Chip plants own thousands of 300 mm test and monitor wafers that are used a few at a time. Kept in their carriers, they tie up carriers that production needs. Our customers want a bare wafer stocker. It takes wafers out of carriers, keeps them in closed lots under dry gas, and returns any single wafer on request. The containers must come out for washing without shutting the machine down.

It stands in a cleanroom at 20 to 25 °C and runs day and night. People set the carriers on it by hand. Each carrier holds 25 wafers 10 mm apart, the lowest 44 mm above the carrier datum. The plant supplies 208 V three-phase, dry air at 0.6 MPa and nitrogen at 0.3 MPa.

We expect to sell 20 a year. We build special machinery in small series, with our own machining, sheet metal, welding and assembly. Regular suppliers cover castings, forgings, mouldings, rubber, extrusions, gears, coatings, circuit boards and catalogue automation.

| Subject | Target or limit |
|---|---|
| Stock | at least 1,500 wafers, in closed lots of up to 25 |
| Rate | at least 150 wafers an hour |
| Load places | four, 505 mm apart, datum 900 ± 10 mm above the floor; SEMI E15.1, E57, E62 |
| Room, over all handles | 3.4 m wide, 3.6 m deep, 3.5 m high |
| Way in | largest section passes an opening 2.2 m wide, 3.3 m high |
| Mass, fully stocked | 3,600 kg |
| Purge gas | 120 L/min in all |
| Air around open wafers | ISO class 3 |
| Safety | SEMI S2 |
| Build cost | US$400,000 |

**Design reasoning**

**What the brief really asks**

There are two jobs. One handles single wafers between carriers and stock. The other stores closed lots densely. At 150 wafers an hour, a wafer has 24 s, so fetching a lot must not hold up the wafer handling. The lot is the heavy load: 25 wafers and their container come to about 6 kg.

**Packing 1,500 wafers into the room**

The obvious container is a closed box with the carrier's 10 mm pitch. It would be about 270 mm high and, with 100 mm for shelf and handling, would need levels 370 mm apart. Even at the 3.5 m height limit, that gives six levels behind an aisle and three above the wafer transfer. With five columns, this is 45 boxes, or 1,125 wafers. It fails.

I therefore stack the wafers in rings with a 3.7 mm pitch. Twenty-five rings take 92.5 mm. With a 12 mm base and a 14 mm lid, the closed cell is 118.5 mm high, and levels can be 220 mm apart. Nine levels behind the aisle and five in front, in five columns, make 70 places for 1,750 wafers.

That leaves only 2.9 mm between wafers, too little for a blade, so the stack has to open at the chosen ring. Each wafer lies on two arcs 10.5 mm above its ring's underside, nested inside the rings above. Once the stack is parted, the blade, 3.3 mm thick with its pads, passes between ring and wafer.

**Opening a stack without pushing on it**

Fingers slide in under a tab and two ears on each side while carrying nothing. Then the table under the cell sinks, and the weight settles on them. Upper fingers hold the rings above, and lower fingers hold the chosen ring. They stand 18.5 mm apart, which leaves 14.8 mm between rings. The seats rise 7.7 mm above their own ring, so they clear. The table needs 24 × 3.7 + 2 × 14.8 = 118 mm of travel and has 130.

There are two openers, so the crane can change one cell while the robot works at the other.

**Two housings, one aisle**

A single housing would not pass the 2.2 m way in. I split the machine at the clean partition. Wafers are sorted in front, and cells are stored behind. The store section is 1.93 m deep with its terminals and 2.91 m high. Fan units and load ports go on afterwards.

The frames are mainly 60 × 60 × 4 mm steel tube, welded, with skins mostly of 2 mm sheet. Bolted aluminium profile would be lighter, but it costs more and has joints to seal. The cost aim and the mass allowance both favour steel. Fifteen feet share the load, about 2.1 kN each on average.

**Reaching four ports squarely**

A robot fixed in the middle would meet the outer ports at atan(757/640), about 50° askew, and would need another axis. I put the arm on a floor track with 1,575 mm of travel. Two belts, 2:1 and 1:2, keep the hand on a straight line. Reach runs from 154 to 739 mm. The carriers need 640 mm and the openers 645 mm. With a 330 mm lift, the pads cover heights from 930 to 1,260 mm, against carrier slots at 944 to 1,184 mm. A port set 10 mm lower brings its lowest wafer to 934 mm, which a column 5 mm taller would miss by 1 mm.

**Docking near people's hands**

The dock's two 16 mm pistons work at a fixed 0.18 MPa, so they push with 2 × 201 × 0.18 = 72 N. Docked, the plate stays 28 mm from the bezel; ISO 13854 asks 25 mm for a finger. The carrier itself closes on the port plate, and whether 72 N can hurt a finger there has to be assessed under SEMI S2.

The standard fixes the latch key's neck at 5 mm. If one key takes the drive's full 340 N on its 20 mm crank, the torque is 6.8 N m and the shear stress 16T/πd³ = 277 N/mm². Stainless 304 would yield. Aged 17-4PH, at about 420 N/mm² in shear, holds such a stall; fatigue at the neck is still to be worked out.

**A crane with nothing overhead**

A mast guided at the top would be steadier, but its rail would shed particles into the air falling past the shelves. The mast therefore stands free on a 40 mm plate. It is a 120 × 160 mm aluminium extrusion with 10 mm walls. Moving a 6 kg cell 625 mm out to a shelf adds 37 N m, which bends the 2,278 mm mast by ML²/2EI, about 0.06 mm at its top.

The hoist screw is about 22 mm thick at its thread's root and nearly 2 m long, and would start to whip at about 680 rpm. A 50 mm lead gives 500 mm/s at 600 rpm, which is above the usual limit of 80%. A 25 mm lead would need 1,200 rpm. The controller therefore holds the hoist to 450 mm/s, or 540 rpm, which adds 0.4 s to its longest lift.

At 1.2 m/s the crane and a cell, about 136 kg, carry 98 J. One 100 J buffer would leave no margin for the motor's inertia, so two stand side by side at each end of the aisle, which makes 200 J. The drive's peak push of 1,680 N over the 30 mm stroke adds 50 J, so they take 148 J and the motor's inertia.

**Gas for every place**

Valves at 70 places would cost too much, so each place has a plain 0.6 mm nozzle in a shelf cone. At 8 kPa the jet reaches about 115 m/s. With a discharge factor of 0.7, that is 1.4 L/min each, or 98 L/min in all. The price is that empty places blow too. An oxygen alarm shuts the gas below 19.5%.

**Getting cells out for washing**

Opening the aisle door stops the crane, the robot and the openers' lifts. A drawer in the left wall does not, once it is fully out, because its back plate then nearly fills the opening. A switch holds the torque off only while the drawer is in between. The gap round the plate must be checked against ISO 13857, as the crane runs behind it.

**Making 20 a year**

- Frames and skins are sawn or laser cut, folded, welded and powder coated. This needs only simple drilling jigs.
- Most plates that carry an axis are milled from 6061 and anodised.
- The 14 shelves are punched and embossed, so the locating cones need no separate pieces.
- The rings are moulded in conductive polycarbonate. One tool makes the 25 for each machine's own cell and can serve the customers' stock as well. Base and lid are milled.
- The port's table cover is thermoformed, as 80 a year do not justify an injection mould.
- Motors, guides, ball screws, air slides, fan filter units, latches and controls are bought.

**Order of assembly**

The store frame is welded and coated, then fitted with gas pipes, cabinets, shelves, drawer, openers and crane. The front housing is rolled up and bolted on. Aligner, robot and bench-built ports follow, then fan units, panels and cabinet doors.

**Check against the brief**

- Stock: met, 1,750 wafers.
- Rate: to be tested; I estimate 200 an hour.
- Load places: number, spacing and height met, four at 505 mm with the datum at 900 ± 10 mm; E57 and E62 to be tested. The slots allow ±10 mm, and at 890 mm the lowest wafer still lies almost 4 mm above the pads' lowest position. Pins and keys are drawn to E57 and E62; conformity has to be measured on the first port.
- Room: met, 3,079 × 3,226 × 3,150 mm, including the isolator handles, in 3,400 × 3,600 × 3,500 mm.
- Way in: met, 1.93 × 2.91 m through 2.2 × 3.3 m.
- Mass: met by estimate. 2,800 kg with three cells, plus 67 × 6 kg, gives 3,200 kg of the 3,600 kg allowed.
- Purge gas: to be tested; 98 L/min calculated.
- Air class: missed at the openers; elsewhere to be tested by particle count. Both housings have filters, and no drive below them hangs over an open wafer. But the store's filters lie over the aisle and barely reach the openers, where cells stand open. The openers need filtered air of their own; its flow, its place beside the fingers and its cost have to be worked out.
- SEMI S2: to be tested. Four emergency stops and interlocked doors and hatches are in place.
- Build cost: not costed; the parts list must be priced against US$400,000 before release. Welded steel, plain nozzles and a single crane serve it.
- Running day and night: not shown. The lives of belts, guides, ball screws and fans have to be calculated.

Weak spots that stay open:

- The free mast will sway after a stop, and its settling time is unknown. It has to be worked out with the hoist at the top; if it costs too much time, the mast must be stiffer.
- A full stack on the fingers sags by an estimated 1.2 mm. That leaves 13.6 mm between rings, against 7.7 mm for the seats, but the sag is yet to be measured.

A third stays open too: two buffers stop the crane harder than one, and the mast's foot has not been checked for it. The pull on its four M10 screws and on their threads in the mast has to be worked out, with the hoist at the top. The model below has no filtered air at the openers, and it stays unreleased until that air, the build cost, the mast's sway and its foot are settled.

design.py (build123d, millimetres) builds the pieces and their assembly, and ends with product, the parts list, where each made piece names the folder of its shop programs. Its other words: bodies: what moves as one, the first standing still; joins: how the copies of a body hold; joints: a tree, each at 0 in the pose drawn; stops: copies that meet at the end of a range; loops: pins that close a linkage; couples: gears, screws, belts and cables; followers: pushed along until they touch; order: each copy with the way it comes from, and how far; show: about six seconds of the product at work; bends: pressed aside as the other moves; yearly: how many are made in a year; spec: the ratings, loads, sizes and flows of such a product; drives: what moves each axis; tools: tool points with their payload; harnesses: wires and cables with their ends, holds and runs, cut to length. Part 1 of 10:

FILE: design.py
"""Bare wafer stocker for 300 mm wafers: four load ports and a wafer robot in front, ring cells, two openers and a crane behind.

x runs right from the front housing's left wall, y back from its front wall, z up from the floor.
A pair (a, b) is a stretch from a to b; a single number in its place is a width about zero.
"""

import math
from collections import defaultdict, namedtuple
from contextlib import contextmanager

from build123d import *


def ends(stretch):
    return tuple(sorted(stretch)) if isinstance(stretch, tuple) else (-stretch / 2, stretch / 2)


def mid(stretch):
    return sum(ends(stretch)) / 2


def size(stretch):
    return ends(stretch)[1] - ends(stretch)[0]


def grown(stretch, by):
    return ends(stretch)[0] - by, ends(stretch)[1] + by


def about(centre, width):
    return centre - width / 2, centre + width / 2


def grid(us, vs):
    return [(u, v) for u in us for v in vs]


def corners(us, vs):
    return grid(ends(us), ends(vs))


def diagonal(us, vs):
    return list(zip(ends(us), ends(vs)))


def spaced(stretch, count):
    return [ends(stretch)[0] + size(stretch) * k / (count - 1) for k in range(count)]


def polar(radius, angle):
    return radius * math.cos(math.radians(angle)), radius * math.sin(math.radians(angle))


def circle_of(radius, count, start=0):
    return [polar(radius, start + 360 * k / count) for k in range(count)]


# ---- Stock and standard parts
SHEET, PAN, DECK = 2, 1.5, 3  # flat skins; folded doors and covers; sheet that carries a unit
PLATE, BRACKET = 15, 12  # milled plate that carries an axis; motor brackets
LEAF_BEND, TUB_BEND = 2.5, 3  # inside radii of the long folds
TUBE, TUBE_WALL, TUBE_R = 60, 4, 6  # frame tube
BASE_Z, FLOOR_Z = 110, 170  # underside and top of both base frames
BED_TOP, DATUM_EDGE = FLOOR_Z + 12, 2  # machined face under the floor rails, and the step against which the far rail is set
FOOT_PLATE, FOOT_PLATE_T, FOOT_INSET, FOOT_THREAD, FOOT_H = 100, 20, 45, 16, 106
PANE, PANE_LAP = 5, 15
PRESS, BOND, SLIP = 0.03, 0.06, 0.02  # interference of pressed pins; play of bonded seats, and of hubs that come off by hand
WAFER_D, WAFER_T = 300, 0.775  # SEMI M1
Thread = namedtuple("Thread", "pitch clearance head counterbore")
METRIC = {3: Thread(0.5, 3.4, 5.5, 6.5), 4: Thread(0.7, 4.5, 7, 8), 5: Thread(0.8, 5.5, 8.5, 10), 6: Thread(1, 6.6, 10, 11),
          8: Thread(1.25, 9, 13, 15), 10: Thread(1.5, 11, 16, 18), 12: Thread(1, 13.5, 18, 20), 16: Thread(2, 18, 24, 26),
          20: Thread(1.5, 22, 30, 33)}  # M12 and M20 are fine
BEARINGS = {"608": (8, 22, 7), "CRBH 5013": (50, 80, 13), "6204": (20, 47, 14), "6803": (17, 26, 5)}
BEARING_SEAT = {name: outside - (0.01 if outside <= 30 else 0.02) for name, (_, outside, _) in BEARINGS.items()}  # M7
LEAD_IN = 0.3  # chamfer at the mouth of a turned seat

# ---- Bought motion parts at their catalogue sizes
Guide = namedtuple("Guide", "rail_w rail_h height block_w block_l across along thread screw_l sink pitch")  # the last three are of the rail's screws
GUIDE_20 = Guide(20, 18, 30, 44, 74, 32, 36, 5, 20, 6, 60)
GUIDE_WIDE = Guide(42, 9.5, 16, 60, 74, 45, 35, 4, 12, 4.5, 40)
STOPPER, RAIL_TAP = 8, 12  # keeps the blocks on, at each end of a rail; depth of the threads under a rail
OVERTRAVEL, BUFFER, BUFFER_STROKE, BUFFER_STUD = 15, 50, 30, 10  # from the last station to the buffer; its diameter and length; what the rails leave for it
Run = namedtuple("Run", "guide travel spread")  # spread: between the two blocks of one rail
Motor = namedtuple("Motor", "flange length pilot holes shaft")  # holes: side of their square
SERVO_100 = Motor(42, 70, 22, 31, 8)
BRAKED_100 = Motor(42, 100, 22, 31, 8)
BRAKED_200 = Motor(60, 108, 36, 49.5, 12)
GEARED_100 = Motor(54, 130, 30, 46, 12)
GEARED_400 = Motor(62, 220, 50, 49.5, 14)
GEARED_750 = Motor(90, 240, 70, 70, 20)
Nut = namedtuple("Nut", "screw body length flange collar circle")
NUT_12, NUT_16, NUT_25 = Nut(12, 24, 27, 42, 8, 33), Nut(16, 30, 32, 50, 10, 40), Nut(25, 50, 70, 74, 12, 62)
Slide = namedtuple("Slide", "length width height stroke")
SHORT_SLIDE, SHORT_SLIDE_HOLES = Slide(100, 50, 30, 60), (35, 85)
ROTARY_D, ROTARY_H, ROTARY_HOLES = 130, 60, (68, 92)  # strain wave actuator
RACK, PINION_D = 20, 40  # module 2, 20 teeth
RACK_LINE, RACK_SCREW, RACK_SINK, RACK_PITCH = 18, (5, 20), 8, 125  # from the rack's back to its pitch line; its screws
CHAIN_W, CHAIN_H, CHAIN_WALL, CHAIN_PITCH, CHAIN_GAP = 50, 30, 3, 30, 36  # its outer crossbars are split, and the cables pushed in between them
TIE_BRIDGE, UPSTAND, BUNDLES = (18, 6), (88, 85), {"Track": 15, "Travel": 16, "Mast": 11}  # strain reliefs: behind the end link, and high
Chain = namedtuple("Chain", "radius links")
END_LINK, END_LINK_T, LINK_PLAY, LINK_SCREWS = (-26, 30), 3, 0.2, 28  # the moving end link, along the chain; between its two screws

# ---- Door furniture
DOOR_SWING, WIDE_SWING, CAM_DEPTH, CAM_BITE = 100, 170, 42, 14
Latch = namedtuple("Latch", "face cutout lever reach")  # reach: from the spindle to the face that carries the door switch
LATCHES = {"Paddle": Latch((72, 118), (56, 100), (26, 74), 48), "Swing": Latch((28, 154), (22, 130), (16, 124), 48), "Flush": Latch((26, 112), (20, 96), (15, 92), 85)}
BEAM_THREAD, SEAT_HOLE, EYE_THREAD, EYE_L = 12, 8, 6, 22  # barrels of the sensors
STOP_HOLE, LOCK_HOLE, LAMP_HOLE, LAMP_DEPTH, GAUGE_HOLE = 22, 19, 16, 22, (32, 32)
LOCK_PLUG, LOCK_BITE, JAMB_NOTCH = 12, 14, (-12, 62)  # a lock's cam laps its post so far, or swings up out of a notch in the jamb
LOCK_FLATS, ISOLATOR_SCREWS = 16, diagonal(54, 60)  # the locks sit in double-D holes; the isolators' plates are screwed on from inside
KEEPER_X, KEEPER_Y, KEEPER_FOOT, KEEPER_H = (-11, 22), (-46, 40), 3, 22  # about the shut cam: x inward, y along the post, from where the cam comes
KEEPER_FACE, KEEPER_RAMP, KEEPER_ADJUST, KEEPER_SCREWS = -1.7, (36, 6), 2, grid([14], ends(56))  # the ramp's length and lead-in; the slots' play either way
SENSOR_X, HASP_D, HASP_AT = (5.5, KEEPER_X[1]), 8, (-20, 14)  # a padlock in the keeper bars the cam, so that nobody can remake the interlock
ESCAPE_LEVER, AISLE_STOP_AT = 100, (120, 1250)  # the tail of the aisle door's cams; x and z of the stop button in the aisle
GRIP_HUB, BREAKER_SHAFT = 24, 8

# ---- Stations that the modules share
PORT_PITCH, PORT_DATUM = 505, 900  # SEMI E15.1
PORTS_MIDDLE, PORT_FACE = 1735, 6
PORT_X = [PORTS_MIDDLE + PORT_PITCH * (k - 1.5) for k in range(4)]
FFU, FFU_H, FFU_LAP = (575, 1175), 216, 20  # fan filter unit
SLIT, SLIT_Z = (336, 50), 1091  # 300 mm slit
AISLE_Y, ROW_OFFSET = 1750, 625
COLUMN_PITCH, LEVEL_PITCH = 400, 220
COLUMNS = [680 + COLUMN_PITCH * k for k in range(5)]
LEVELS = [700 + LEVEL_PITCH * k for k in range(9)]
FRONT_ROW, BACK_ROW, FRONT_LEVELS = AISLE_Y - ROW_OFFSET, AISLE_Y + ROW_OFFSET, LEVELS[4:]
OPENER_X, EXCHANGE_X = COLUMNS[2::2], 240
SHELF_CONES, FORK_CONES = [(-130, -50), (130, -50), (0, 140)], [(-55, -70), (55, -70), (0, 72)]  # about a cell's axis, y away from the aisle
CONE_D, CONE_H, FORK_NOTCH, NOTCH_R = 18, 5, (170, (-300, 105)), 20

# ---- Front housing; places on its front wall are (x, z), on its left wall (y, z)
FRONT_W, FRONT_D, FRONT_H = 2950, 880, 2700
PLINTH_Z, FOOT_NOTCH_Z, WALL_Z, HEADER_Z = (60, 122), 108, (124, 2260), (2265, FRONT_H)
ROOF_Z, HEADER_STEP = 2262, (807, 2507)
CONSOLE_X, CORNER_Y = 698, 138
LAP_STRIP, LAP_Z = (6, 40), (BASE_Z + 2, ROOF_Z - TUBE - 2)  # behind the seam of the corner and end panels
GREY_X, GREY_Z, SEAM_X = (702, 2768), (1398, WALL_Z[1]), 1735
GREY_W = size(GREY_X) / 2 - 1
GREY_SCREWS = grid((-480, 0, 480), (1450, 2212))
POST_X, POST_Y = (SHEET + TUBE / 2, FRONT_W - SHEET - TUBE / 2), (SHEET + TUBE / 2, FRONT_D - TUBE / 2)
BETWEEN_X, BETWEEN_Y = grown(POST_X, -TUBE / 2), grown(POST_Y, -TUBE / 2)
PORT_WALL_Y, SET_BACK = (18, 26), 56  # the ports sit in a recess; tubes behind it and behind the doors stand back
PORT_WALL_X, PORT_WALL_Z, PORT_OPENING = (640, BETWEEN_X[1]), (PLINTH_Z[0], 1420), (430, (220, 1330))
FRONT_FLOOR_Y, BAY_WALL_X, BAY_X, DECK_Z = (SET_BACK + TUBE / 2, BETWEEN_Y[1]), 66, 700, 750
TRACK_Y, TRACK_X, TRACK_W = 480, (720, 2790), 340
FLOOR_RAIL_X = (SET_BACK, *spaced(grown(TRACK_X, -TUBE / 2), 4))
FRONT_FFU_X, FRONT_FFU_Y = (1000, 2270), 470
FRONT_FRAME = {
    "Front post": ("z", (BASE_Z, FRONT_H - SHEET), grid(POST_X, POST_Y[:1])),
    "Back post": ("z", (BASE_Z, HEADER_STEP[1] - 7), grid(POST_X, POST_Y[1:])),
    "Front base rail": ("x", BETWEEN_X, grid((SET_BACK, POST_Y[1]), [BASE_Z + TUBE / 2])),
    "Front floor rail": ("y", FRONT_FLOOR_Y, grid(FLOOR_RAIL_X, [BASE_Z + TUBE / 2])),
    "Console post": ("z", (FLOOR_Z, ROOF_Z - TUBE), [(BAY_X - TUBE / 2, SET_BACK)]),
    "Port lintel": ("x", (BAY_X, BETWEEN_X[1]), [(POST_Y[0], PORT_WALL_Z[1] + TUBE / 2)]),
    "Front top rail": ("x", BETWEEN_X, grid(POST_Y, [ROOF_Z - TUBE / 2])),
    "Front roof rail": ("y", BETWEEN_Y, grid((SET_BACK, 350, mid(FRONT_FFU_X), POST_X[1]), [ROOF_Z - TUBE / 2])),
}
HEADER_POST, HEADER_RAIL = (ROOF_Z + SHEET, FRONT_H - SHEET), 30
HEADER_TUBE = (HEADER_RAIL, 3, 4.5)  # side, wall and corner
HEADER_BAYS = {"Left": (BETWEEN_X[0], SEAM_X - TUBE / 2), "Right": (SEAM_X + TUBE / 2, BETWEEN_X[1])}
HEADER_SCREWS = {"Left": grid((24, SEAM_X - 16), (2308, 2656)) + grid((115, 885, 1640), [2683]), "Right": grid((SEAM_X + 16, FRONT_W - 24), (2308, 2656)) + grid((1840, 2340, 2835), [2683])}
HEADER_SIDE_SCREWS = grid((18, FRONT_D - 18), [2298])
PRY_NOTCH, PRY_INSET = (40, 12), 55  # in the lower edge of each header panel, near both ends
TOWER_AT, BUZZER_AT, HEADER_GAUGE_AT = (146, 2443), (306, 2390), (410, 2390)
HEADER_WINDOW, HEADER_PANE, THUMB_SCREWS = ((204, 680), (2403, 2662)), ((172, 710), (2375, 2690)), corners((286, 600), (2389, 2677))
AIR_BOX_X, AIR_BOX_Y = 110, (70, 803)
AIR_GAUGES, REGULATORS = [(490, 2610), (560, 2610)], [(430, 2470), (560, 2470), (700, 2500)]
AIR_IN, AIR_OUT, AIR_DROP, AIR_HOSE = (772, REGULATORS[-1][1]), (250, 2300), (200, 790), 6  # holes in the air box, and x and y in the roof
STOPS_AT = [(88, 1607), (2912, 1607)]
STRIP_X, STRIP_Z, STRIP_SCREW_Z, BLANK_PLUG_AT = (664, 2806), (222, 1757), (232, 1116, 1732), (660, 190)
MONITOR_AT, MONITOR_OPENING, SCREEN, MONITOR_FLANGE = (342, 1372), (432, 357), (396, 316), (480, 404)
MONITOR_SCREWS = corners(206, 384) + corners(458, 204)
Hatch = namedtuple("Hatch", "xs zs hinges screws pull switch")
HATCHES = {"Upper": Hatch((95, 581), (755, 1168), (827, 1099), [(339, 1158), (571, 1158), (571, 960), (571, 765)], (334, 962), (552, 786)),
           "Lower": Hatch((65, 492), (216, 636), (286, 571), [(278, 626), (482, 626), (482, 424), (482, 226), (278, 226)], (276, 429), (463, 605))}
HATCH_LAP, HATCH_HINGE, HATCH_HINGE_SCREWS, PULL_CUTOUT, GROMMET_AT = 18, 100, spaced(78, 4), (92, 38), (323, 850)
HATCH_SWITCH, HATCH_EAR, UNDONE = (12, 36), 36, 9 * 360  # its barrel; the corner of the opening that carries it; the turn that frees a hatch's screw
SPARE_HOLE, SPARE_HOLES = 3, {"Upper": [(x + u, z) for xs, z, row in (((192, 474), 1048, ends(14)), ((207, 487), 1026, spaced(48, 4))) for x in xs for u in row],
                              "Lower": grid((266, *spaced((281, 299), 3)), [252])}  # for optional fittings
SWITCH_BOX, SWITCH_BOX_Y = ((122, 550), (1072, 1141)), -44
SQUARE_BUTTONS, KEY_SWITCH_X, ROUND_BUTTONS, PILOT_X, BUTTON_HOLE = (181, 232, 283), 331, (379, 429), 480, 16
TRAY, TRAY_Z, TRAY_HINGE_X, TRAY_PIVOT = ((116, 546), (-262, -20)), 809, (165, 510), (-24, 828)
KEYBOARD_AT, MOUSE_AT = (273, -165), (468, -200)
MOUSE_LEAD = [(400, -50, 816), (368, -50, 876), (552, -130, 812), (560, -140, 520), (555, -70, 435), (540, -15, 535), (540, -20, 670), (552, -70, 805), (450, -85, 852),
              (345, -45, 826)]  # its slack hangs over the tray's right edge, clear of the lower hatch
SIDE_DOOR, SIDE_WINDOW, SIDE_DOOR_DEPTH = ((141, 817), (755, 2257)), ((294, 680), (1359, 1906)), 20
WINDOW_SCREWS = grid((406, 570), grown(SIDE_WINDOW[1], 9)) + grid(grown(SIDE_WINDOW[0], 9), (1438, 1823))
SIDE_LATCH, SIDE_KEY_AT, SIDE_LOCKS, SIDE_BUMPER, PORTHOLE_AT = (772, 1468), (775, 1238), [(758, 2130), (758, 865)], (262, 789), (490, 1199)
BAY_DOOR, JAMB_Y = ((141, 760), (140, 745)), 763
BAY_LATCH, BAY_LOCKS, BAY_BUMPER, BAY_GAUGES = (715, 453), [(712, 630), (712, 247)], (255, 171), [(492, 674), (492, 632)]
BLANK, BLANK_SCREWS = ((530, 656), (570, 690)), corners((556, 632), (557, 703))
SIDE_HINGE_Y, SIDE_HINGE_Z, BAY_HINGE_Z, SIDE_SWING = 139.5, (898, 2086), (242, 627), 174
ANCHOR_HOLES = grid((140, 212, 632, 704), (86, 123))

# ---- Store housing; places on its left wall are (y, z)
STORE_X, STORE_Y, STORE_Z = (-60, 2978), (880, 2752), (82, 2914)
FACE_X, LEAF_DEPTH, SEAL, SEAL_GAP = STORE_X[0], 30, (8, 8), 6  # seal: thick, wide; a shut door squeezes it by a quarter
FRAME_X = FACE_X + LEAF_DEPTH + SEAL_GAP
STORE_TOP = STORE_Z[1] - SHEET
END_X, SIDE_Y = (FRAME_X + TUBE / 2, STORE_X[1] - SHEET - TUBE / 2), grown(STORE_Y, -SHEET - TUBE / 2)
AISLE_POST_Y, END_POST_Y, BAY_POST_X = (1355, 2148), about(AISLE_Y, 900), spaced(END_X, 4)[1:3]
LEFT_BAYS = {"Cabinet": grown((SIDE_Y[0], AISLE_POST_Y[0]), -TUBE / 2), "Aisle": grown(AISLE_POST_Y, -TUBE / 2), "Exchange": grown((AISLE_POST_Y[1], SIDE_Y[1]), -TUBE / 2)}
LOW_RAIL, HIGH_RAIL, CABINET_TOP = BASE_Z + TUBE / 2, STORE_TOP - TUBE / 2, 2790
STORE_FFU_X, STORE_ROOF_X, OPENER_LEG_X = spaced(about(mid(END_X), 2100), 4), spaced(about(mid(END_X), 1400), 3), (1250, 2510)
OPENER_BEAM_Y, OPENER_SEAT = (975, 1190), 690
DRAWER_LINTEL_Z, DRAWER_SWITCH_X = 960, FRAME_X + 25  # the rail over the drawer, and the interlock switch under it
STORE_FRAME = {
    "Door post": ("z", (BASE_Z, STORE_TOP), grid(END_X[:1], AISLE_POST_Y)),
    "Corner post": ("z", (BASE_Z, STORE_TOP), grid(END_X, SIDE_Y)),
    "Store base rail": ("x", grown(END_X, -TUBE / 2), grid(SIDE_Y, [LOW_RAIL])),
    "Store floor rail": ("y", grown(SIDE_Y, -TUBE / 2), grid((330, 790, *spaced(OPENER_LEG_X, 3), END_X[1]), [LOW_RAIL])),
    "Wall post": ("z", (FLOOR_Z, STORE_TOP - TUBE), grid(BAY_POST_X, SIDE_Y) + grid(END_X[1:], END_POST_Y)),
    "Cabinet rail": ("y", LEFT_BAYS["Cabinet"], grid(END_X[:1], (LOW_RAIL, 618, CABINET_TOP))),
    "Aisle rail": ("y", LEFT_BAYS["Aisle"], grid(END_X[:1], (LOW_RAIL, 2180, HIGH_RAIL))),
    "Exchange rail": ("y", LEFT_BAYS["Exchange"], grid(END_X[:1], (LOW_RAIL, 585, DRAWER_LINTEL_Z, 1305, CABINET_TOP))),
    "Store top rail": ("x", grown(END_X, -TUBE / 2), grid(SIDE_Y, [HIGH_RAIL])),
    "Store roof rail": ("y", grown(SIDE_Y, -TUBE / 2), grid((*STORE_ROOF_X, END_X[1]), [HIGH_RAIL])),
}
STORE_FEET = grid([END_X[0] + 20], (1010, 1540, 2260)) + [(330, SIDE_Y[1] - 20), (OPENER_LEG_X[0], AISLE_Y)] + grid((mid(END_X), END_X[1] - FOOT_INSET), grown(SIDE_Y, -20))
OPENER_BENCH = {
    "Bench leg": ("z", (FLOOR_Z + SHEET, OPENER_SEAT - TUBE), grid(OPENER_LEG_X, OPENER_BEAM_Y)),
    "Bench beam": ("x", grown(OPENER_LEG_X, TUBE / 2), grid(OPENER_BEAM_Y, [OPENER_SEAT - TUBE / 2])),
}
CRANE_BED = ((END_X[0], END_X[1] - 6), about(AISLE_Y, 500))
STORE_FLOORS = {"Near": (SIDE_Y[0] + TUBE / 2, CRANE_BED[1][0] - 2), "Far": (CRANE_BED[1][1] + 2, SIDE_Y[1] - TUBE / 2)}
PARTITIONS = {"Left": (FRAME_X, BAY_POST_X[0] - 15), "Middle": (BAY_POST_X[0] - 14, BAY_POST_X[1] - 15), "Right": (BAY_POST_X[1] - 14, STORE_X[1] - SHEET)}
HOUSING_BOLTS = grid(BAY_POST_X, (LOW_RAIL, 2232))
BACK_PANEL_W, PANEL_SCREW_Z = size(END_X) / 3, spaced(grown(STORE_Z, -150), 3)
PANEL_SCREW_Y, PANEL_PULLS, KEYHOLE = (SIDE_Y[0], END_POST_Y[1] - 14), grid((1180, 1900), [1050]), (9, 12)  # the keyholes' eye and lift
COMB_X, COMB_T, COMB_SPINE = spaced(grown((COLUMNS[0], COLUMNS[-1]), COLUMN_PITCH / 2), len(COLUMNS) + 1), 8, TUBE
SHELF_T, SHELF_FRONT, SHELF_FLANGE, SHELF_SCREW_Z = 3, -90, 28, 17
SHELF_BACKS = {"Shelf": SIDE_Y[1] - TUBE / 2 - BACK_ROW, "Front shelf": FRONT_ROW - SIDE_Y[0] - TUBE / 2}  # their flanges lie on the wall posts
SHELF_PLACES = [x - mid((COLUMNS[0], COLUMNS[-1])) for x in COLUMNS]
GAS_RAIL, GAS_RAIL_X, GAS_GROOVE, GAS_RAIL_PORT, NOZZLE = (30, 10), 1760, (8, 7.5), (5, 5), 0.6  # wide and high; wide and deep; thread and depth under the shelf
CABINET_BACK, CAP_Z, CAP_RETURN_X = 300, (2795, STORE_Z[1]), 340
TUBS = {"Drive": (grown(LEFT_BAYS["Cabinet"], 9), (FLOOR_Z + SHEET, CABINET_TOP)), "Supply": (grown(LEFT_BAYS["Exchange"], 9), (1305, CABINET_TOP)),
        "Gas": (grown(LEFT_BAYS["Exchange"], 9), (FLOOR_Z + SHEET, 613))}
NEAR_BAY, AISLE_BAY, FAR_BAY = (STORE_Y[0], 1339), (1371, 2132), (2164, STORE_Y[1])
Leaf = namedtuple("Leaf", "ys zs latch latch_at hinges")
LEAVES = {"Drive door": Leaf(NEAR_BAY, (628, 2790), "Swing", (1277, 1638), (648, 2770)), "Vent door": Leaf(NEAR_BAY, (STORE_Z[0], 615), "Flush", (1240, 341), (146, 596)),
          "Supply door": Leaf(FAR_BAY, (1306, 2790), "Swing", (2642, 1985), (1326, 2770)), "Gas door": Leaf(FAR_BAY, (STORE_Z[0], 584), "Flush", (2605, 326), (146, 565)),
          "Aisle door": Leaf(AISLE_BAY, (198, 2164), "Flush", (1470, 1119), (372, 1159, 1982))}
CABINET_DOORS = ("Drive door", "Vent door", "Supply door", "Gas door")
HIDDEN_PIVOT, EDGE_PIVOT = 10, (8, 2)  # in from a door's edge and face; out from them
ISOLATORS = {"Drive door": (1222, 1243), "Supply door": (2630, 1595)}
VENT_SLOTS = grid(spaced((962, 1166), 4), spaced((113, 585), 36))
AISLE_WINDOW, AISLE_LOCK_AT = ((1508, 2014), (1243, 2058)), (1455, 675)
TRANSOM_Z, TRANSOM_WINDOW, TRIM_Z, TRIM_H, SILL_Z = (2212, 2880), ((1545, 1958), (2348, 2742)), (2176, 2885), 29, (STORE_Z[0], 190)
GAS_WINDOW = ((2262, 2568), (176, 490))
STOP_PANEL_Z, STOP_RECESS, RECESS_X, STORE_STOP_AT, STORE_KEY_AT = (973, 1294), ((2240, 2672), (1110, 1270)), FACE_X + 16, (2372, 1188), (2510, 1188)
EXCHANGE_Z, EXCHANGE_OPENING, EXCHANGE_SCREWS = (588, 969), ((2184, 2584), (627, 905)), corners((2192, 2722), (603, 946))
EXCHANGE_STRIP, EXCHANGE_LAMP_Y, EXCHANGE_CATCH_AT = ((2252, 2552), (922, 958)), spaced((2292, 2508), 4), (2672, 777)
DRAWER_TRAVEL, DRAWER_W, DRAWER_X, GRIP_Z = 500, 324, (-34, 440), 674
DRAWER_END_TOP, DRAWER_TAB, DRAWER_TAB_Y = 195, (55, 40), -150
RUNNER_X, RUNNER_Z, RUNNER_T, DRAWER_BED_Z = (-20, 680), (629, 655), 10, 615

# ---- Load port: x from its middle, y from the face of its door, z from the carrier datum
PORT_W, PORT_Z, PORT_PLATE = 490, (-770, 486), 12
PORT_BOLTS, PORT_ADJUST = grid(ends(400), (-730, 460)), 10  # slots for the datum's 890 to 910 (SEMI E15.1)
JACK_Y, JACK, LEDGE, LEDGE_Z = 8, (10, 80, 6.4), 25, 90  # the jack's thread, length and head; the ledge's side and top
BEZEL_Y, BEZEL_WINDOW = -30 - PAN, (425, (-2, 343))
BEZEL_SCREW_X, BEZEL_SCREW_Z, PEDESTAL_SCREW_Z = ends(456), 354, (-225, -610)
LAMP_STRIP, LAMP_Z = (372, 55), 393
PORT_LAMPS = {"Amber lamp": (-152, 0), "Green lamp": (-114, 38, 76), "Red lamp": (-76,)}
PORT_BOARD, BOARD_R, BEZEL_BAR = (360, 76), 3, 10
PEDESTAL_Y, PEDESTAL_Z, PEDESTAL_EYE_Z = -200, (-836, -150), -660
TABLE_Y, TABLE_Z, TABLE_WALL, TABLE_GAP = -480, (-148, -18), 2, 0.5  # gap: between its trimmed edge and the bezel
TABLE_ROWS = [(-148, 0, 0), (-68, 3, 3), (-62, 7, 3.2), (-59, 18, 3.3), (-52, 31, 3.6), (-41, 39, 4), (-23, 42, 4.6), (-18, 47, 9)]  # z, in at the sides, in at the front
TABLE_INSIDE = [(-149, 2, 2, 1.2), (-68.6, 5, 5, 4.5), (-63.7, 8.3, 5, 8.2), (-60.5, 19.3, 5.1, 20.3), (-53.3, 32.6, 5.5, 34.9), (-41.7, 40.9, 6, 44),
                (-24, 43.9, 6.5, 47.4), (TABLE_Z[1] - TABLE_WALL, 47.8, 9.9, 52.1)]  # the forming tool's rows; fourth: in at the front corners
TABLE_BUTTON_Z, TABLE_WELLS, WELL_D = -46, grid(ends(150), [-320]), (24, 44)  # the wells are hidden by the dock plate
DOCK_STROKE, DOCKED = 70, 166  # SEMI E62
CARRIER_Y = -DOCKED - DOCK_STROKE
DOCK_PINS = [(-115, 80), (115, 80), (0, -120)]  # SEMI E57
DOCK_PLATE, SEAT_SENSORS, CLAMP_Y = 10, grid(ends(150), [92]), 45
FINGER_GAP = 28  # ISO 13854 asks 25
DOCK_REAR = DOCKED + BEZEL_Y - FINGER_GAP
CLAMP_SHAFT, CLAMP_FLAT, CLAMP_HEAD_Z = 5, 2, (10, 20)
DOCK_SLIDE, DOCK_SLIDE_Y = Slide(150, 62, 36, DOCK_STROKE), -385
TABLE_HEEL = (20, -96)  # the flange by which the table bears on the port plate: thick, and its lower edge
TABLE_BASE_Z, TABLE_SLOT, TABLE_BUTTON = (-61, -46), (DOCK_SLIDE.width + 8, (DOCK_SLIDE_Y - 4, -50)), (59, 28)
PORT_DOOR, PORT_DOOR_Z, PORT_DOOR_T = (365, 307), 166.5, 15  # SEMI E62
DOOR_FACE_HOLES = grid(ends(100), (-68, -140))
KEY_X, DOOR_PINS = ends(258), [(-70, 105), (70, -105)]  # SEMI E62; each pin stands in the middle of a suction cup
PIN_D, PIN_H, CUP_D, CUP_WELL = 9, 11, 40, (46, 6)  # SEMI E62; the well's diameter and depth
PIN_STEM, PIN_BACK, CUP_NECK, PIN_PORT = 6, 18, (7.5, 2), (2, -2.4)  # the neck's diameter and length; the cross hole's diameter and level
CUP_PROUD = 1.5  # the free lip stands before the door's face, and the carrier's door presses it back
BEAM_X, BEAM_ENDS, EYE_WINDOW = 45, about(PORT_DOOR_Z, PORT_DOOR[1] + 4), (16, 24)  # the slide-out beam crosses the window from edge to edge
KEY_COLLAR, KEY_NECK, KEY_HEAD_Z = 13.5, 5, (6, 10)  # SEMI E62
KEY_CRANK, KEY_HUB, KEY_SHAFT, KEY_FLAT, CRANK_PIN = 20, 7, 7.95, 3.2, 6
KEY_THROW = KEY_CRANK * math.sin(math.radians(45))
KEY_SLIDE, KEY_MOTOR, KEY_BAR_Z = Slide(90, 20, 16, 2 * KEY_THROW), (25, 50), 17
DOOR_COVER, DOOR_COVER_Y, DOOR_COVER_FLANGE = (320, 250), 42, 18
MAPPER_Z, MAPPER_D, MAPPER_L = 170, 12, 24
RETRACT_Y, DOOR_CYLINDER, DOOR_BORE, DOOR_ROD = -180, Slide(90, 29, 29, 60), 16, (8, 94)  # the rod's diameter and its end, from the cylinder's back
DOOR_RUN, DOOR_BLOCK_AT = Run(GUIDE_20, DOOR_CYLINDER.stroke + 4, 0), (-38, -128)  # the guide carries the door, the cylinder only moves it
DOOR_ARM_T, DOOR_LUG, SADDLE_L, SADDLE_SCREWS = 20, 12, 78, 62
PORT_RUN, PORT_RAIL_X, PORT_BLOCK_Z = Run(GUIDE_WIDE, 350, 0), -62, -235
PORT_SHELF_Z, PORT_SCREW, PORT_MOTOR_Z = -190, (62, -56), -645
DOOR_ARM_Z = (PORT_SHELF_Z + GUIDE_20.height, PORT_SHELF_Z + GUIDE_20.height + 25)
LOOP_TIE_Y, TIE_WEB, TIE_WINDOW = -125, 4, (18, 44)  # the web of the carriage to which the door's wires are tied
ARM_SLOT, LOOP_X, PORT_FEED = (-18, 28), 102, (150, -630)  # the door's wires pass beside its arm; their hanging loop; the hole for the feed
ARM_TIE_Y, FEED_PLUG_AT = -110, (196, -5, -550)
WIRE_WAY_X, WIRE_NOTCH, BEAM_HOLES, BEAM_PLUG = 238.2, (14, (-125, -45)), grid([198], (380, -50)), (102, PORT_PLATE + 2.5)
PORT_PLUGS = {  # the board's sockets; pin by pin, the nets of what hangs on them. +24S is fused at 0.75 A; lift and keys report their place and any stall on the bus A, B
    "J1": {"feed": ("+24IN", "GND", "A", "B")},
    "J2": {"lift": ("+24V", "GND", "A", "B"), "valves": ("+24S", "DOCK", "UNDOCK", "UNCLAMP", "OPEN", "SHUT", "CUPS", "VENT", "VACUUM"), "eye": ("+24S", "GND", "A", "B"),
           "button": ("+24S", "ACCESS"), "upper beam": ("+24S", "GND")},
    "J3": {"keys": ("+24S", "GND", "A", "B"), "mapper": ("+24S", "GND", "MAP"), "lower beam": ("+24S", "GND", "SLIDE_OUT"),
           "door reeds": ("+24S", "DOOR_SHUT", "DOOR_OPEN"), "dock reeds": ("+24S", "DOCK_OUT", "DOCK_IN"), "left seat": ("+24S", "LEFT_SEAT"), "right seat": ("+24S", "RIGHT_SEAT"),
           "clamp reed": ("+24S", "CLAMPED")},
}
CARRIER_W, CARRIER_Z, CARRIER_BACK, SLOT_1, SLOT_PITCH = 390, (3, 330), -166, 44, 10

# ---- Wafer robot and aligner. Heights are from the floor, with the lift down
ROBOT_X, ROBOT_UP, ROBOT_FACING, ARM_FOLD = PORT_X[0], 60, -90, 110  # as it stands; fold: the upper arm's angle off the line of reach
TRACK_RANGE, ROBOT_LIFT, ROBOT_TURN, FOLD_RANGE = grown((PORT_X[0], PORT_X[-1]), 30), 330, (-260, 80), (25, 115)
TRACK_RUN, TRACK_GAUGE, TRACK_PINION = Run(GUIDE_20, size(grown(TRACK_RANGE, BUFFER_STROKE)), 300), 260, (220, 50)
TRACK_STRIKES, TRACK_BUFFER_Y = (-165, 185), -32  # the faces of the carriage that meet the buffers
TROLLEY_Z = BED_TOP + GUIDE_20.height
ROBOT_DECK, SPINE_X, SPINE_TOP = TROLLEY_Z + PLATE, (-125, -105), 790
BUFFER_Z = TROLLEY_Z + 10
DRUM_D, DRUM_WALL, DRUM_GATE = 320, 1, (30, 50)  # the cables' gate: degrees wide, and high
LIFT_RUN, LIFT_BLOCK_Z, LIFT_SCREW, LIFT_MOTOR_Z = Run(GUIDE_WIDE, ROBOT_LIFT, 80), 365, (0, 100), 668
LIFT_SHELF_Z, LIFT_ANGLE, LIFT_GROMMET, COLUMN_D, COLUMN_WALL, COLUMN_TOP = 300, (150, PLATE), (20, -90), 100, 10, 795  # the angle's legs and wall
COLUMN_Z = LIFT_SHELF_Z + ROTARY_H + 12
COLUMN_SCREWS, HUB_SCREWS, HUB_D = circle_of(45, 3, 60), circle_of(17.5, 3, 60), 44
LINK, HAND = 220.35, 340  # between the arm's axes, with the 630 belts taut; from the wrist to the wafer's middle
TAKE_UP, BLADE_ROOT = 1, (85, 130)  # each post slides so far either way to tension its belt; where the blade lies on the wrist block
UPPER_ARM_Z, UPPER_FLOOR, UPPER_LID = (10, 58), 28, 6  # above the column's top, as are the next
ROLLER_Z, RETAINER, RETAINER_T, RING_PINCH = (13, 26), (72, 104), 4, 0.1  # the crossed roller bearing; its retainer's diameters; both seats are so much shorter than their rings
SERVICE_FOLD, KEY_WAY, HEAD_WELL = 30, 4.5, (7.5, 20)  # at that fold, holes through the upper arm lie over the shoulder's screws, whose heads rise into wells
KEY_WAYS = circle_of(45, 3, 60 - SERVICE_FOLD)
FOREARM_Z, FOREARM_FLOOR, FOREARM_LID = (66, 110), 80, 3
POST_D, POST_FOOT, POST_SCREWS, ELBOW_FOOT_Z, WRIST_FOOT_Z = 17, 32, grid([0], ends(25)), 18, 72
ELBOW_Z, FOREARM_PULLEY_Z, WRIST_Z = (30, FOREARM_Z[0]), (81, 93), (81, 114)
SPIGOT, SPIGOT_L, SPIGOT_SEAL, PASSAGE, ARM_HOSE = 8, 8, (5.5, 1.5), 4, 3  # the vacuum crosses elbow and wrist on their axes, sealed by O-rings
SHAFT_PORT_Z, UNION_PORT_Z, WRIST_PORT_Z, SPIGOT_PLAY, REACH_FLAT, HUB_SCREW_Z = 47.5, 105.5, 127, 0.08, 4.5, 54
BELT_PITCH, BELT_CORD, BELT_T, GROOVE, LARGE_TEETH, SMALL_TEETH = 5, 0.57, 1.7, (3.1, 2.2), 50, 25  # HTD 5M; cord: from the tips to the pitch line
LARGE_PULLEY, SMALL_PULLEY = (round(teeth * BELT_PITCH / math.pi - 2 * BELT_CORD, 2) for teeth in (LARGE_TEETH, SMALL_TEETH))
UPPER_BELT_Z, FOREARM_BELT_Z, UPPER_TEETH_Z = (33, 42), (82.5, 91.5), (30, 44)
BLADE_Z, PAD_PROUD, BLADE_PADS, BLADE_RESTS = (132, 134.5), 0.8, grid([HAND + 70], ends(100)), [(HAND + x, y) for x, y in (polar(WAFER_D / 2 + 2.2, 165), polar(WAFER_D / 2 + 2.2, 195))]
BLADE_PORT_X, CHANNEL, MEMBRANE = 108, (6.5, 0.9), (12, 0.3)  # wide and deep, in the blade's underside
ALIGNER_X, ALIGNER_TOP, CHUCK_H = 400, 960, 45
TRACK_CHAIN, TRACK_CHAIN_AT, TRACK_LANE_Y = Chain(75, 37), (230, -228), 156  # its moving end on the carriage; the cables' lane on the floor
GATE_ANGLE, ARM_CABLE_HOLE, GROMMET_D = -35, (48, 0), (10.2, 20)  # the grommet's bore and seat
COIL_R, COIL_Z, COIL_TURN = 28, (430, 615), (45, 495)  # the reach motor's cable in the column

# ---- Cell crane: x and y from its turning axis; what is lifted, in z from the fork's top
CRANE_X, CRANE_UP = COLUMNS[1], LEVELS[2] + 15
CRANE_RANGE, FORK_RANGE = grown((EXCHANGE_X, COLUMNS[-1]), OVERTRAVEL), grown((LEVELS[0], LEVELS[-1]), 25)
CRANE_RUN, CRANE_GAUGE, CRANE_BLOCKS_X, CRANE_PINION = Run(GUIDE_20, size(grown(CRANE_RANGE, BUFFER_STROKE)), 480), 400, 300, (250, -120)
TROLLEY_T, MOTOR_FLOOR = 40, 20  # the plate under the mast, and what is left of it under the travel motor
CRANE_DECK = TROLLEY_Z + TROLLEY_T
MAST_X, MAST_W, MAST_WALL, MAST_R, MAST_TOP = (480, 600), 160, 10, 3, 2530
TROLLEY_X, CRANE_BUFFERS = (10, MAST_X[1]), 90  # between the two buffers at each end of the aisle
MAST_SCREWS, EYE_BOLT = corners(grown(MAST_X, -14), MAST_W - 28), 10  # the crane is lifted by an eye bolt in its head
MAST_RUN, MAST_GAUGE, MAST_BLOCK_Z = Run(GUIDE_20, size(FORK_RANGE), 110), 80, -250
HOIST_SCREW, HOIST_BEARING_Z, HOIST_BLOCK = (535, 135), (480, 2425), 25
BEAM_Z = (-76, -61)
CRANE_ARM_Z = (BEAM_Z[0] - ROTARY_H - PLATE, BEAM_Z[0] - ROTARY_H)
BACK_PLATE_X, BACK_PLATE_FOOT = (MAST_X[0] - GUIDE_20.height - PLATE, MAST_X[0] - GUIDE_20.height), -345
FORK_STROKE = (-5, ROW_OFFSET + 10)  # past its home and past the shelves, for teaching and braking
FORK_T, FORK_RUN, FORK_BLOCK_Y = 10, Run(GUIDE_WIDE, size(FORK_STROKE), 0), -280
FORK_SCREW, FORK_MOTOR_Y, FORK_NUT_Y, FORK_END_Y = (62, -36), -322, FORK_BLOCK_Y + 7, 378  # the screw's x and z
FORK_SENSOR, BEAM_GROOVE, BEAM_TIE_Y = (-48, 125), (22, (-75, 22), 10), -116  # the fork's cables turn out of the hollow shaft in the groove
TRAVEL_CHAIN, TRAVEL_CHAIN_AT, TRAVEL_LANE_Y = Chain(75, 45), (430, -290), 1370  # its moving end on the trolley; the cables' lane on the floor
MAST_CHAIN, MAST_CHAIN_AT, MAST_LANE_X = Chain(60, 39), (506, -130), 586  # x and z of its moving end; the cables' lane on the mast

# ---- Cells and openers: about the cell's axis, y away from the aisle
RINGS, RING_PITCH, RING_D, RING_BORE = 25, 3.7, 340, 320
TAB, TAB_T = (364, 100), 1.7
EAR, EAR_ANGLES = (358, 44), ends(90)  # across two ears, and wide; a lifted ring lies on its two tabs and its four ears
SEAT_Z, SEAT_W, SEAT_ARC, WAFER_POCKET = 10.5, 3.4, 120, 300.8  # a wafer lies on two arcs that rise inside the next rings; the blade passes between them, over their own ring
CELL_BASE, CELL_LID, CHOSEN_RING, RIDGE = 12, 14, 13, (165, 3.1, 1)  # the ridge's radius, crest and height
NEST_PLAY, NEST_RELIEF, TAB_NOTCH = 0.05, 0.3, 4  # beside and over the ridge; depth of the vee in which a finger centres its ring
PURGE_CONE, CELL_INLET, CELL_VENT = SHELF_CONES[2], 4, 3  # gas comes up through the back cone and leaves at the lid's front, across the wafers
PURGE_GROOVE, PURGE_GROOVE_H, PURGE_SQUEEZE = (22, 31), 3, 0.5
PLENUM_D, PLENUM_H, PLENUM_AT, CELL_FILTER = 39, 1.5, (0, 126), 47
CELL_FLOOR, STORED = 8, 10  # under the lowest wafer; the shelf place that is taken
OPENER_DECK, OPENER_BASE, OPENER_TABLE_Z, OPENER_RANGE = 702, 12, 1004, (970, 1100)
OPENER_RUN, OPENER_BLOCK_Z, OPENER_COLUMN_Y, OPENER_SCREW_Y, OPENER_LUG_Z = Run(GUIDE_WIDE, size(OPENER_RANGE), 0), -190, (150, 165), 80, -228
FINGER_SLIDE, FINGER_TIP, STAND_X, STAND_T = Slide(60, 18, 16, 15), 186, (225, 300), 15
LIP_W, LIP_T, LIP_TIP, LIP_WEDGE, LIP_RISE = 90, 1.2, 0.3, 25, 5 * RING_PITCH  # a lip's edge, and the slope of both its sides; from the lower finger to the upper
LIP_ROOT, LIP_R, WING_LIP, WING_T, YOKE_W = 14, FINGER_TIP - FINGER_SLIDE.stroke, 40, 7, 16  # a wing on each side of the finger carries a lip under an ear
NOSE_TIP, NOSE_TOP = TAB[0] / 2 - TAB_NOTCH - FINGER_TIP + FINGER_SLIDE.stroke + 0.1, 2.4  # the vee on the lip, 0.1 short of the tab's at full stroke
RING_SENSOR_Z, RING_SENSOR_GRIP = SLIT_Z - 15, 17
RING_GAP, CHOSEN_Z = LIP_RISE - RING_PITCH, SLIT_Z - (RING_PITCH - TAB_T) / 2  # the chosen ring's underside when it is open
SHUTTER_SLIDE_Z, SHUTTER_HOLE = SLIT_Z - 155, 32  # the slide's top; it is piped through a hole that its base covers

# ---- Fan filter unit, from the middle of its underside
FILTER_H, FAN_BRIDGE_Z, IMPELLER_D, IMPELLER_Z, FFU_FOOT = 70, 92, 310, (126, 194), 25
PREFILTER, PREFILTER_H, PLEATS, PLEAT_Z = 360, 20, 16, (8, 56)
FAN_BOX = (-100, -440, 115)  # the inner corner of the speed controller's box, which keeps slots and hatch apart from the blown air
FAN_SLOTS = [(-240 + 14 * k, 50 if k < 5 else 14) for k in range(10)]  # x and height
FAN_HATCH = ((-572, -454), (128, 203))  # y and z
FAN_SOCKETS, FAN_SOCKET = {"in": (-480, 130), "out": (-420, 130)}, (16, 12)  # y and z on its right wall; M12 S-coded
FAN_FEED_HOLE, FAN_LANE_X, FAN_CABLE = (410, 2820), 100, 5.7  # x and z in the partition; the lane under the roof

# ---- Electrics, air and gas; places on the cabinets' plates are (y, z)
PLATE_X = (CABINET_BACK - 16, CABINET_BACK - SHEET)
PLATES = {"Supply": ((2195, 2675), (1370, 2700)), "Drive": ((955, 1310), (1100, 2700))}
DIN_RAIL, DIN_LENGTH = (35, 7.5), 280  # top-hat rail, EN 60715
DEVICES = {"Contactor": (45, 85, 92), "Branch breakers": (108, 85, 70), "Safety controller": (68, 100, 115), "Power supply": (86, 125, 128),
           "Terminal strip": (156, 60, 48), "Motion controller": (110, 100, 90), "Signal module": (110, 90, 60)}  # wide, high, deep
DIN_ROWS = [("Supply", (2470, 2150), ("Contactor", "Contactor", "Branch breakers", "Safety controller")), ("Supply", (2470, 2450), ("Power supply", "Terminal strip")),
            ("Drive", (1165, 1500), ("Motion controller", "Terminal strip"))]
DUCT, DUCT_INSET, BOARD_T = (40, 1200, 60), 40, 1.6
MAINS_FILTER_AT, AMPLIFIERS_AT, AMPLIFIER = (2560, 1870), {"Drive": (1165, 1900), "Bay": (570, 520)}, (270, 260, 210)
AMPLIFIER_HOLES = (200, AMPLIFIER[1] + 22)
AMPLIFIER_PLUGS, PLUG_HEADER, POLE_PITCH = (spaced(AMPLIFIER[0] - 70, 6), spaced(AMPLIFIER[1] - 90, 3)), 6, 5.2  # the motors' plugs are the lowest row
BACKUP_AT, COMPUTER_AT, BAY_VALVES_AT, BAY_RAIL_AT, PORT_VALVES_AT = (170, 1165), (270, 280), (350, 640), (250, 450), (145, -262)
VALVE_PORTS, BAY_HOLE, DRIVE_HOLE, CABLE_HOLE = spaced(56, 8), (150, 215), (980, 215), 50
LID_HOLE, MAINS_HOLE, BAY_FEED_HOLE = (CABLE_HOLE, 200), (FACE_X + 20, 2600), (130, 700)  # its size and place in a cabinet's lid; x and y in the cap; x and z in the partition
GLAND_HOLE, MAINS_BUNDLE, BUSHING_WALL = 20, 10.7, 1.7
SIGNAL_X, SIGNAL_HOLE, SIGNAL_INSET = 75, 32, 27  # the signal wires keep to the cabinets' far walls, away from the mains, and have holes of their own
SIGNAL_FEED, AISLE_FEED, HEADER_FEED, PRESSURE_TAP = (100, 600), (110, 1000), (160, 100), (410, 130)  # x and z in the drive cabinet's walls; x and y in the front roof
INTERFACE_AT, EARTH_Z, RING_LUG = (352, 440), {"Store": 2400, "Front": 540}, 2  # x and z of the rail at which the two housings' wiring parts
CABINET_FAN, CABINET_FAN_AT = (120, 38, 116), (150, 1020)  # side, depth and opening; x and y under the drive cabinet's lid
EXCHANGE_PLUG_AT = (2606, 830)
TIE_HOLE = 4
TIE_MOUNT, DOOR_TIE_AT, HATCH_TIE_AT = (10, 24, 5), (250, 600), (165, 990)  # bridges for the ties that hold a moving loop
DRAWER_LOCK, DRAWER_LOCK_Y = (28, 80, 34), BACK_ROW + 100
SUPPLY_PORTS = {"in": -24, "through": -8}  # the air goes on from manifold to manifold; the last one's through port is plugged
GAS_BLOCK, GAS_BLOCK_AT, GAS_BORE, GAS_SOCKET = (260, 40, 65), (2410, 340), 8, 8
GAS_STATIONS = dict(zip(("Gas valve", "Gas regulator", "Flow meter", "Gas filter"), spaced((-85, 65), 4)))  # along the block, from the inlet
GAS_OUTLET, GAS_WAY, GAS_WAY_DEPTH = GAS_STATIONS["Gas filter"], 4.5, 16  # the drillings between the cavities, and where they enter them
GAS_RING, GAS_SEAT = (18.5, 22), (10, 30)  # diameter and depth of a cavity's inlet ring, and of the seat under it
CARTRIDGE = [{"male": True, "d": 20, "pitch": 1.5, "from": [0, 0, 0], "to": [0, 0, -12]}]
FACE_SEAL = {"male": True, "d": 14.29, "pitch": 1.411, "from": [0, 0, -4.8], "to": [0, 0, -15.7]}  # face seal 1/4, 9/16-18
INLET_TUBE, PURGE_TUBE = (6, 1), (12, 1)  # outside, wall
OUTLET_THREAD, OUTLET_SOCKET, OUTLET_HOLE = (12, 9), (14, 36), 27  # the fitting's size and length in the block; its socket, from the block's back; its hole in the cabinet
INLET_AT, INLET_Z, FITTING_L = (PLATE_X[1] - GAS_BLOCK[2] + GAS_WAY_DEPTH, 2600), 270, 32
RISER_X, PURGE_Z, TAP_DROP, TAP_HOLE = COMB_X[0] + (COMB_T + PURGE_TUBE[0]) / 2, 2760, 14, 6  # the risers lie on the first combs; a stub leaves them under each shelf
STUB_D, STUB_HEAD, STUB_SET_IN, PIPE_CAP = 10, (8, 18), 2, 20  # the stub's head, from the pipe's crown
PURGE_JOINT_Y = 1920  # the two lengths are welded in place over the aisle

INLET_WAY = [(INLET_AT[0], GAS_BLOCK_AT[0] + GAS_BLOCK[0] / 2 - GAS_SOCKET, GAS_BLOCK_AT[1]), (*INLET_AT, GAS_BLOCK_AT[1]), (*INLET_AT, INLET_Z)]
PURGE_WAY = [(x, GAS_BLOCK_AT[0] - GAS_OUTLET, GAS_BLOCK_AT[1]) for x in (PLATE_X[1] + OUTLET_SOCKET[0], RISER_X)] + [
    (RISER_X, SIDE_Y[1], GAS_BLOCK_AT[1]), (RISER_X, SIDE_Y[1], PURGE_Z), (RISER_X, PURGE_JOINT_Y, PURGE_Z)]
FRONT_PURGE_WAY = [PURGE_WAY[-1], (RISER_X, SIDE_Y[0], PURGE_Z), (RISER_X, SIDE_Y[0], FRONT_LEVELS[0] - TAP_DROP - 25)]


# ==================== Features ====================

X, Y, Z = Vector(1, 0, 0), Vector(0, 1, 0), Vector(0, 0, 1)
AXES = {"x": X, "y": Y, "z": Z}
SKETCH_PLANES = {"x": Plane.YZ, "y": Plane.XZ, "z": Plane.XY}  # sketches lie in (y, z), (x, z) and (x, y)
ADD, CUT = Mode.ADD, Mode.SUBTRACT
ON_BASE = (Align.CENTER, Align.CENTER, Align.MIN)


def point(axis, level, u, v):
    return Vector({"x": (level, u, v), "y": (u, level, v), "z": (u, v, level)}[axis])


def spot(origin, z=Z, x=None):
    """A place with its z, and if it matters its x, along the given ways; on a wall, y is up."""
    return Plane(origin, x_dir=x if x is not None else X if abs(z.Z) > 0.5 else Z.cross(z), z_dir=z).location


def outline(points):
    """A sketch through (u, v) corners; a third number rounds that corner."""
    with BuildSketch() as sketch:
        Polygon(*[p[:2] for p in points], align=None)
        for u, v, radius in (p for p in points if len(p) > 2):
            fillet(sketch.vertices().sort_by_distance((u, v, 0))[0], radius)
    return sketch.sketch


def extruded(sketch, axis, stretch, mode=ADD):
    start = Pos(AXES[axis] * ends(stretch)[0]) * SKETCH_PLANES[axis].location
    add(extrude(sketch.moved(start), size(stretch), dir=AXES[axis], mode=Mode.PRIVATE), mode=mode)


def prism(axis, stretch, points, mode=ADD):
    extruded(outline(points), axis, stretch, mode)


def pad(axis, stretch, us, vs, r=0, at=((0, 0),), mode=ADD):
    """A rectangle with corners r, or a pattern of them, extruded along an axis."""
    with BuildSketch() as sketch:
        with Locations(*[(u + mid(us), v + mid(vs)) for u, v in at]):
            RectangleRounded(size(us), size(vs), r) if r else Rectangle(size(us), size(vs))
    extruded(sketch.sketch, axis, stretch, mode)


def pocket(axis, stretch, us, vs, r=0, at=((0, 0),)):
    pad(axis, stretch, us, vs, r, at, CUT)


def boss(axis, stretch, d, at=((0, 0),), mode=ADD):
    with BuildSketch() as sketch:
        with Locations(*at):
            Circle(d / 2)
    extruded(sketch.sketch, axis, stretch, mode)


def bore(axis, stretch, d, at=((0, 0),)):
    boss(axis, stretch, d, at, CUT)


def hexagon(stretch, flats, mode=ADD):
    prism("z", stretch, circle_of(flats / math.sqrt(3), 6), mode)


def turned(profile, mode=ADD):
    """An (r, z) profile revolved about z."""
    add(revolve(outline(profile).moved(Plane.XZ.location), Axis.Z, mode=Mode.PRIVATE), mode=mode)


def folded(axis, stretch, line, t=SHEET):
    """Sheet bent along a line of (u, v) corners, the metal on its left. The inside radius is t, or a corner's third number."""
    ways = [(Vector(b[:2]) - Vector(a[:2])).normalized() for a, b in zip(line, line[1:])]
    near, far = [], []
    for corner, before, after in zip(line, ways[:1] + ways, ways + ways[-1:]):
        across = Vector(corner[:2]) + Z.cross(before + after) * (t / (1 + before.dot(after)))
        turn, r = before.cross(after).Z, corner[2] if len(corner) > 2 else t
        radii = ((), ()) if abs(turn) < 1e-9 else ((r + t,), (r,)) if turn > 0 else ((r,), (r + t,))
        near.append((*corner[:2], *radii[0]))
        far.append((across.X, across.Y, *radii[1]))
    prism(axis, stretch, near + far[::-1])


def pan(axis, face, rim, us, vs, t=PAN, r=None):
    """A panel whose outer face lies at one level of the axis, with four edges folded to the rim's level and open corners."""
    depth, w, h, r = abs(rim - face), size(us) / 2, size(vs) / 2, r or t
    with Locations(spot(point(axis, face, mid(us), mid(vs)), AXES[axis] * math.copysign(1, rim - face), SKETCH_PLANES[axis].x_dir)):
        folded("y", 2 * (h - r) - 3 * t, [(-w, depth), (-w, 0, r), (w, 0, r), (w, depth)], t)
        folded("x", 2 * (w - r) - 3 * t, [(-h, depth), (-h, 0, r), (h, 0, r), (h, depth)], t)


def square_tube(length, side=TUBE, wall=TUBE_WALL, r=TUBE_R):
    pad("z", (0, length), side, side, r)
    pocket("z", (0, length), side - 2 * wall, side - 2 * wall, r - wall)


def frame_tube(frame, name):
    square_tube(size(frame[name][1]))


def open_seat(axis, stretch, d, at, to):
    """A round seat that is open along u as far as `to`, so that a spindle goes in from the side."""
    bore(axis, stretch, d, [at])
    pocket(axis, stretch, (at[0], to), about(at[1], d))


def in_machine(name):
    """Lets a piece be dimensioned from the machine's datums while it is built about its own origin."""
    return Locations(PLACES[name][0].inverse())


def screw_holes(name):
    """The piece's clearance holes, counterbores and tapped holes, from the fastenings that the layout gives it."""
    patterns = defaultdict(list)
    for hole in HOLES[name]:
        patterns[hole.d, hole.depth].append(spot(hole.at, Vector(hole.way)))
        if hole.kind == "tap" and "bought" not in PIECES[name]:
            pitch = METRIC[hole.d].pitch
            patterns[hole.d - pitch, hole.depth + 2 * pitch].append(spot(hole.at, Vector(hole.way)))
    for (d, depth), places in patterns.items():
        with Locations(*places):
            Cylinder(d / 2, depth, align=ON_BASE, mode=CUT)
    for screw in OWN_SCREWS.get(name, {}).values():
        shape = (make_button_screw if screw.kind == "Button" else make_cap_screw)(screw.d, screw.length)
        with Locations(spot(screw.at, -Vector(screw.way))):
            add(shape)


def cap_screw(d, length):
    """ISO 4762."""
    boss("z", (-length, 0), d)
    boss("z", (0, d), METRIC[d].head)
    hexagon((0.45 * d, d), 0.8 * d, CUT)


def button_screw(d, length):
    """ISO 7380."""
    turned([(0, -length), (d / 2, -length), (d / 2, 0), (0.95 * d, 0), (0.95 * d, 0.1 * d), (0.75 * d, 0.35 * d), (0.4 * d, 0.55 * d), (0, 0.55 * d)])
    hexagon((0.2 * d, d), 0.6 * d, CUT)


def bearing_ring(number, outer):
    inside, outside, width = BEARINGS[number]
    race = inside + 0.32 * (outside - inside)
    boss("z", (0, width), outside if outer else race)
    bore("z", (0, width), race + 0.1 if outer else inside)


def rail_length(run):
    return run.travel + run.spread + run.guide.block_l + 2 * STOPPER


def rail_section(guide, play=0):
    w, h = guide.rail_w / 2 + play, guide.rail_h
    side = [(w, 0), (w, h - 5 + play), (w - 1.5, h - 5 + play), (w - 1.5, h - 2 - play), (w, h - 2 - play), (w, h + play)]
    return side + [(-u, v) for u, v in side[::-1]]


def screw_row(stretch, pitch):
    """Places at a catalogue pitch along x, with like margins at both ends."""
    gaps = int((size(stretch) - 30) / pitch)
    return grid(spaced(about(mid(stretch), gaps * pitch), gaps + 1), [0])


def sunk_screws(places, d, length, top, sink):
    """The ISO 4762 screws of a rail or rack in their counterbores. They are one solid with it."""
    seat = top - sink
    bore("z", (seat, top), METRIC[d].counterbore, places)
    boss("z", (seat, seat + d), METRIC[d].head, places)
    boss("z", (seat - length, 0), d, places)
    with BuildSketch() as sockets:
        with Locations(*places):
            RegularPolygon(0.4 * d, 6, major_radius=False)
    extruded(sockets.sketch, "z", (seat + 0.45 * d, top), CUT)


def rail_screws(run):
    return screw_row((0, rail_length(run)), run.guide.pitch), run.guide.thread, run.guide.screw_l, run.guide.rail_h, run.guide.sink
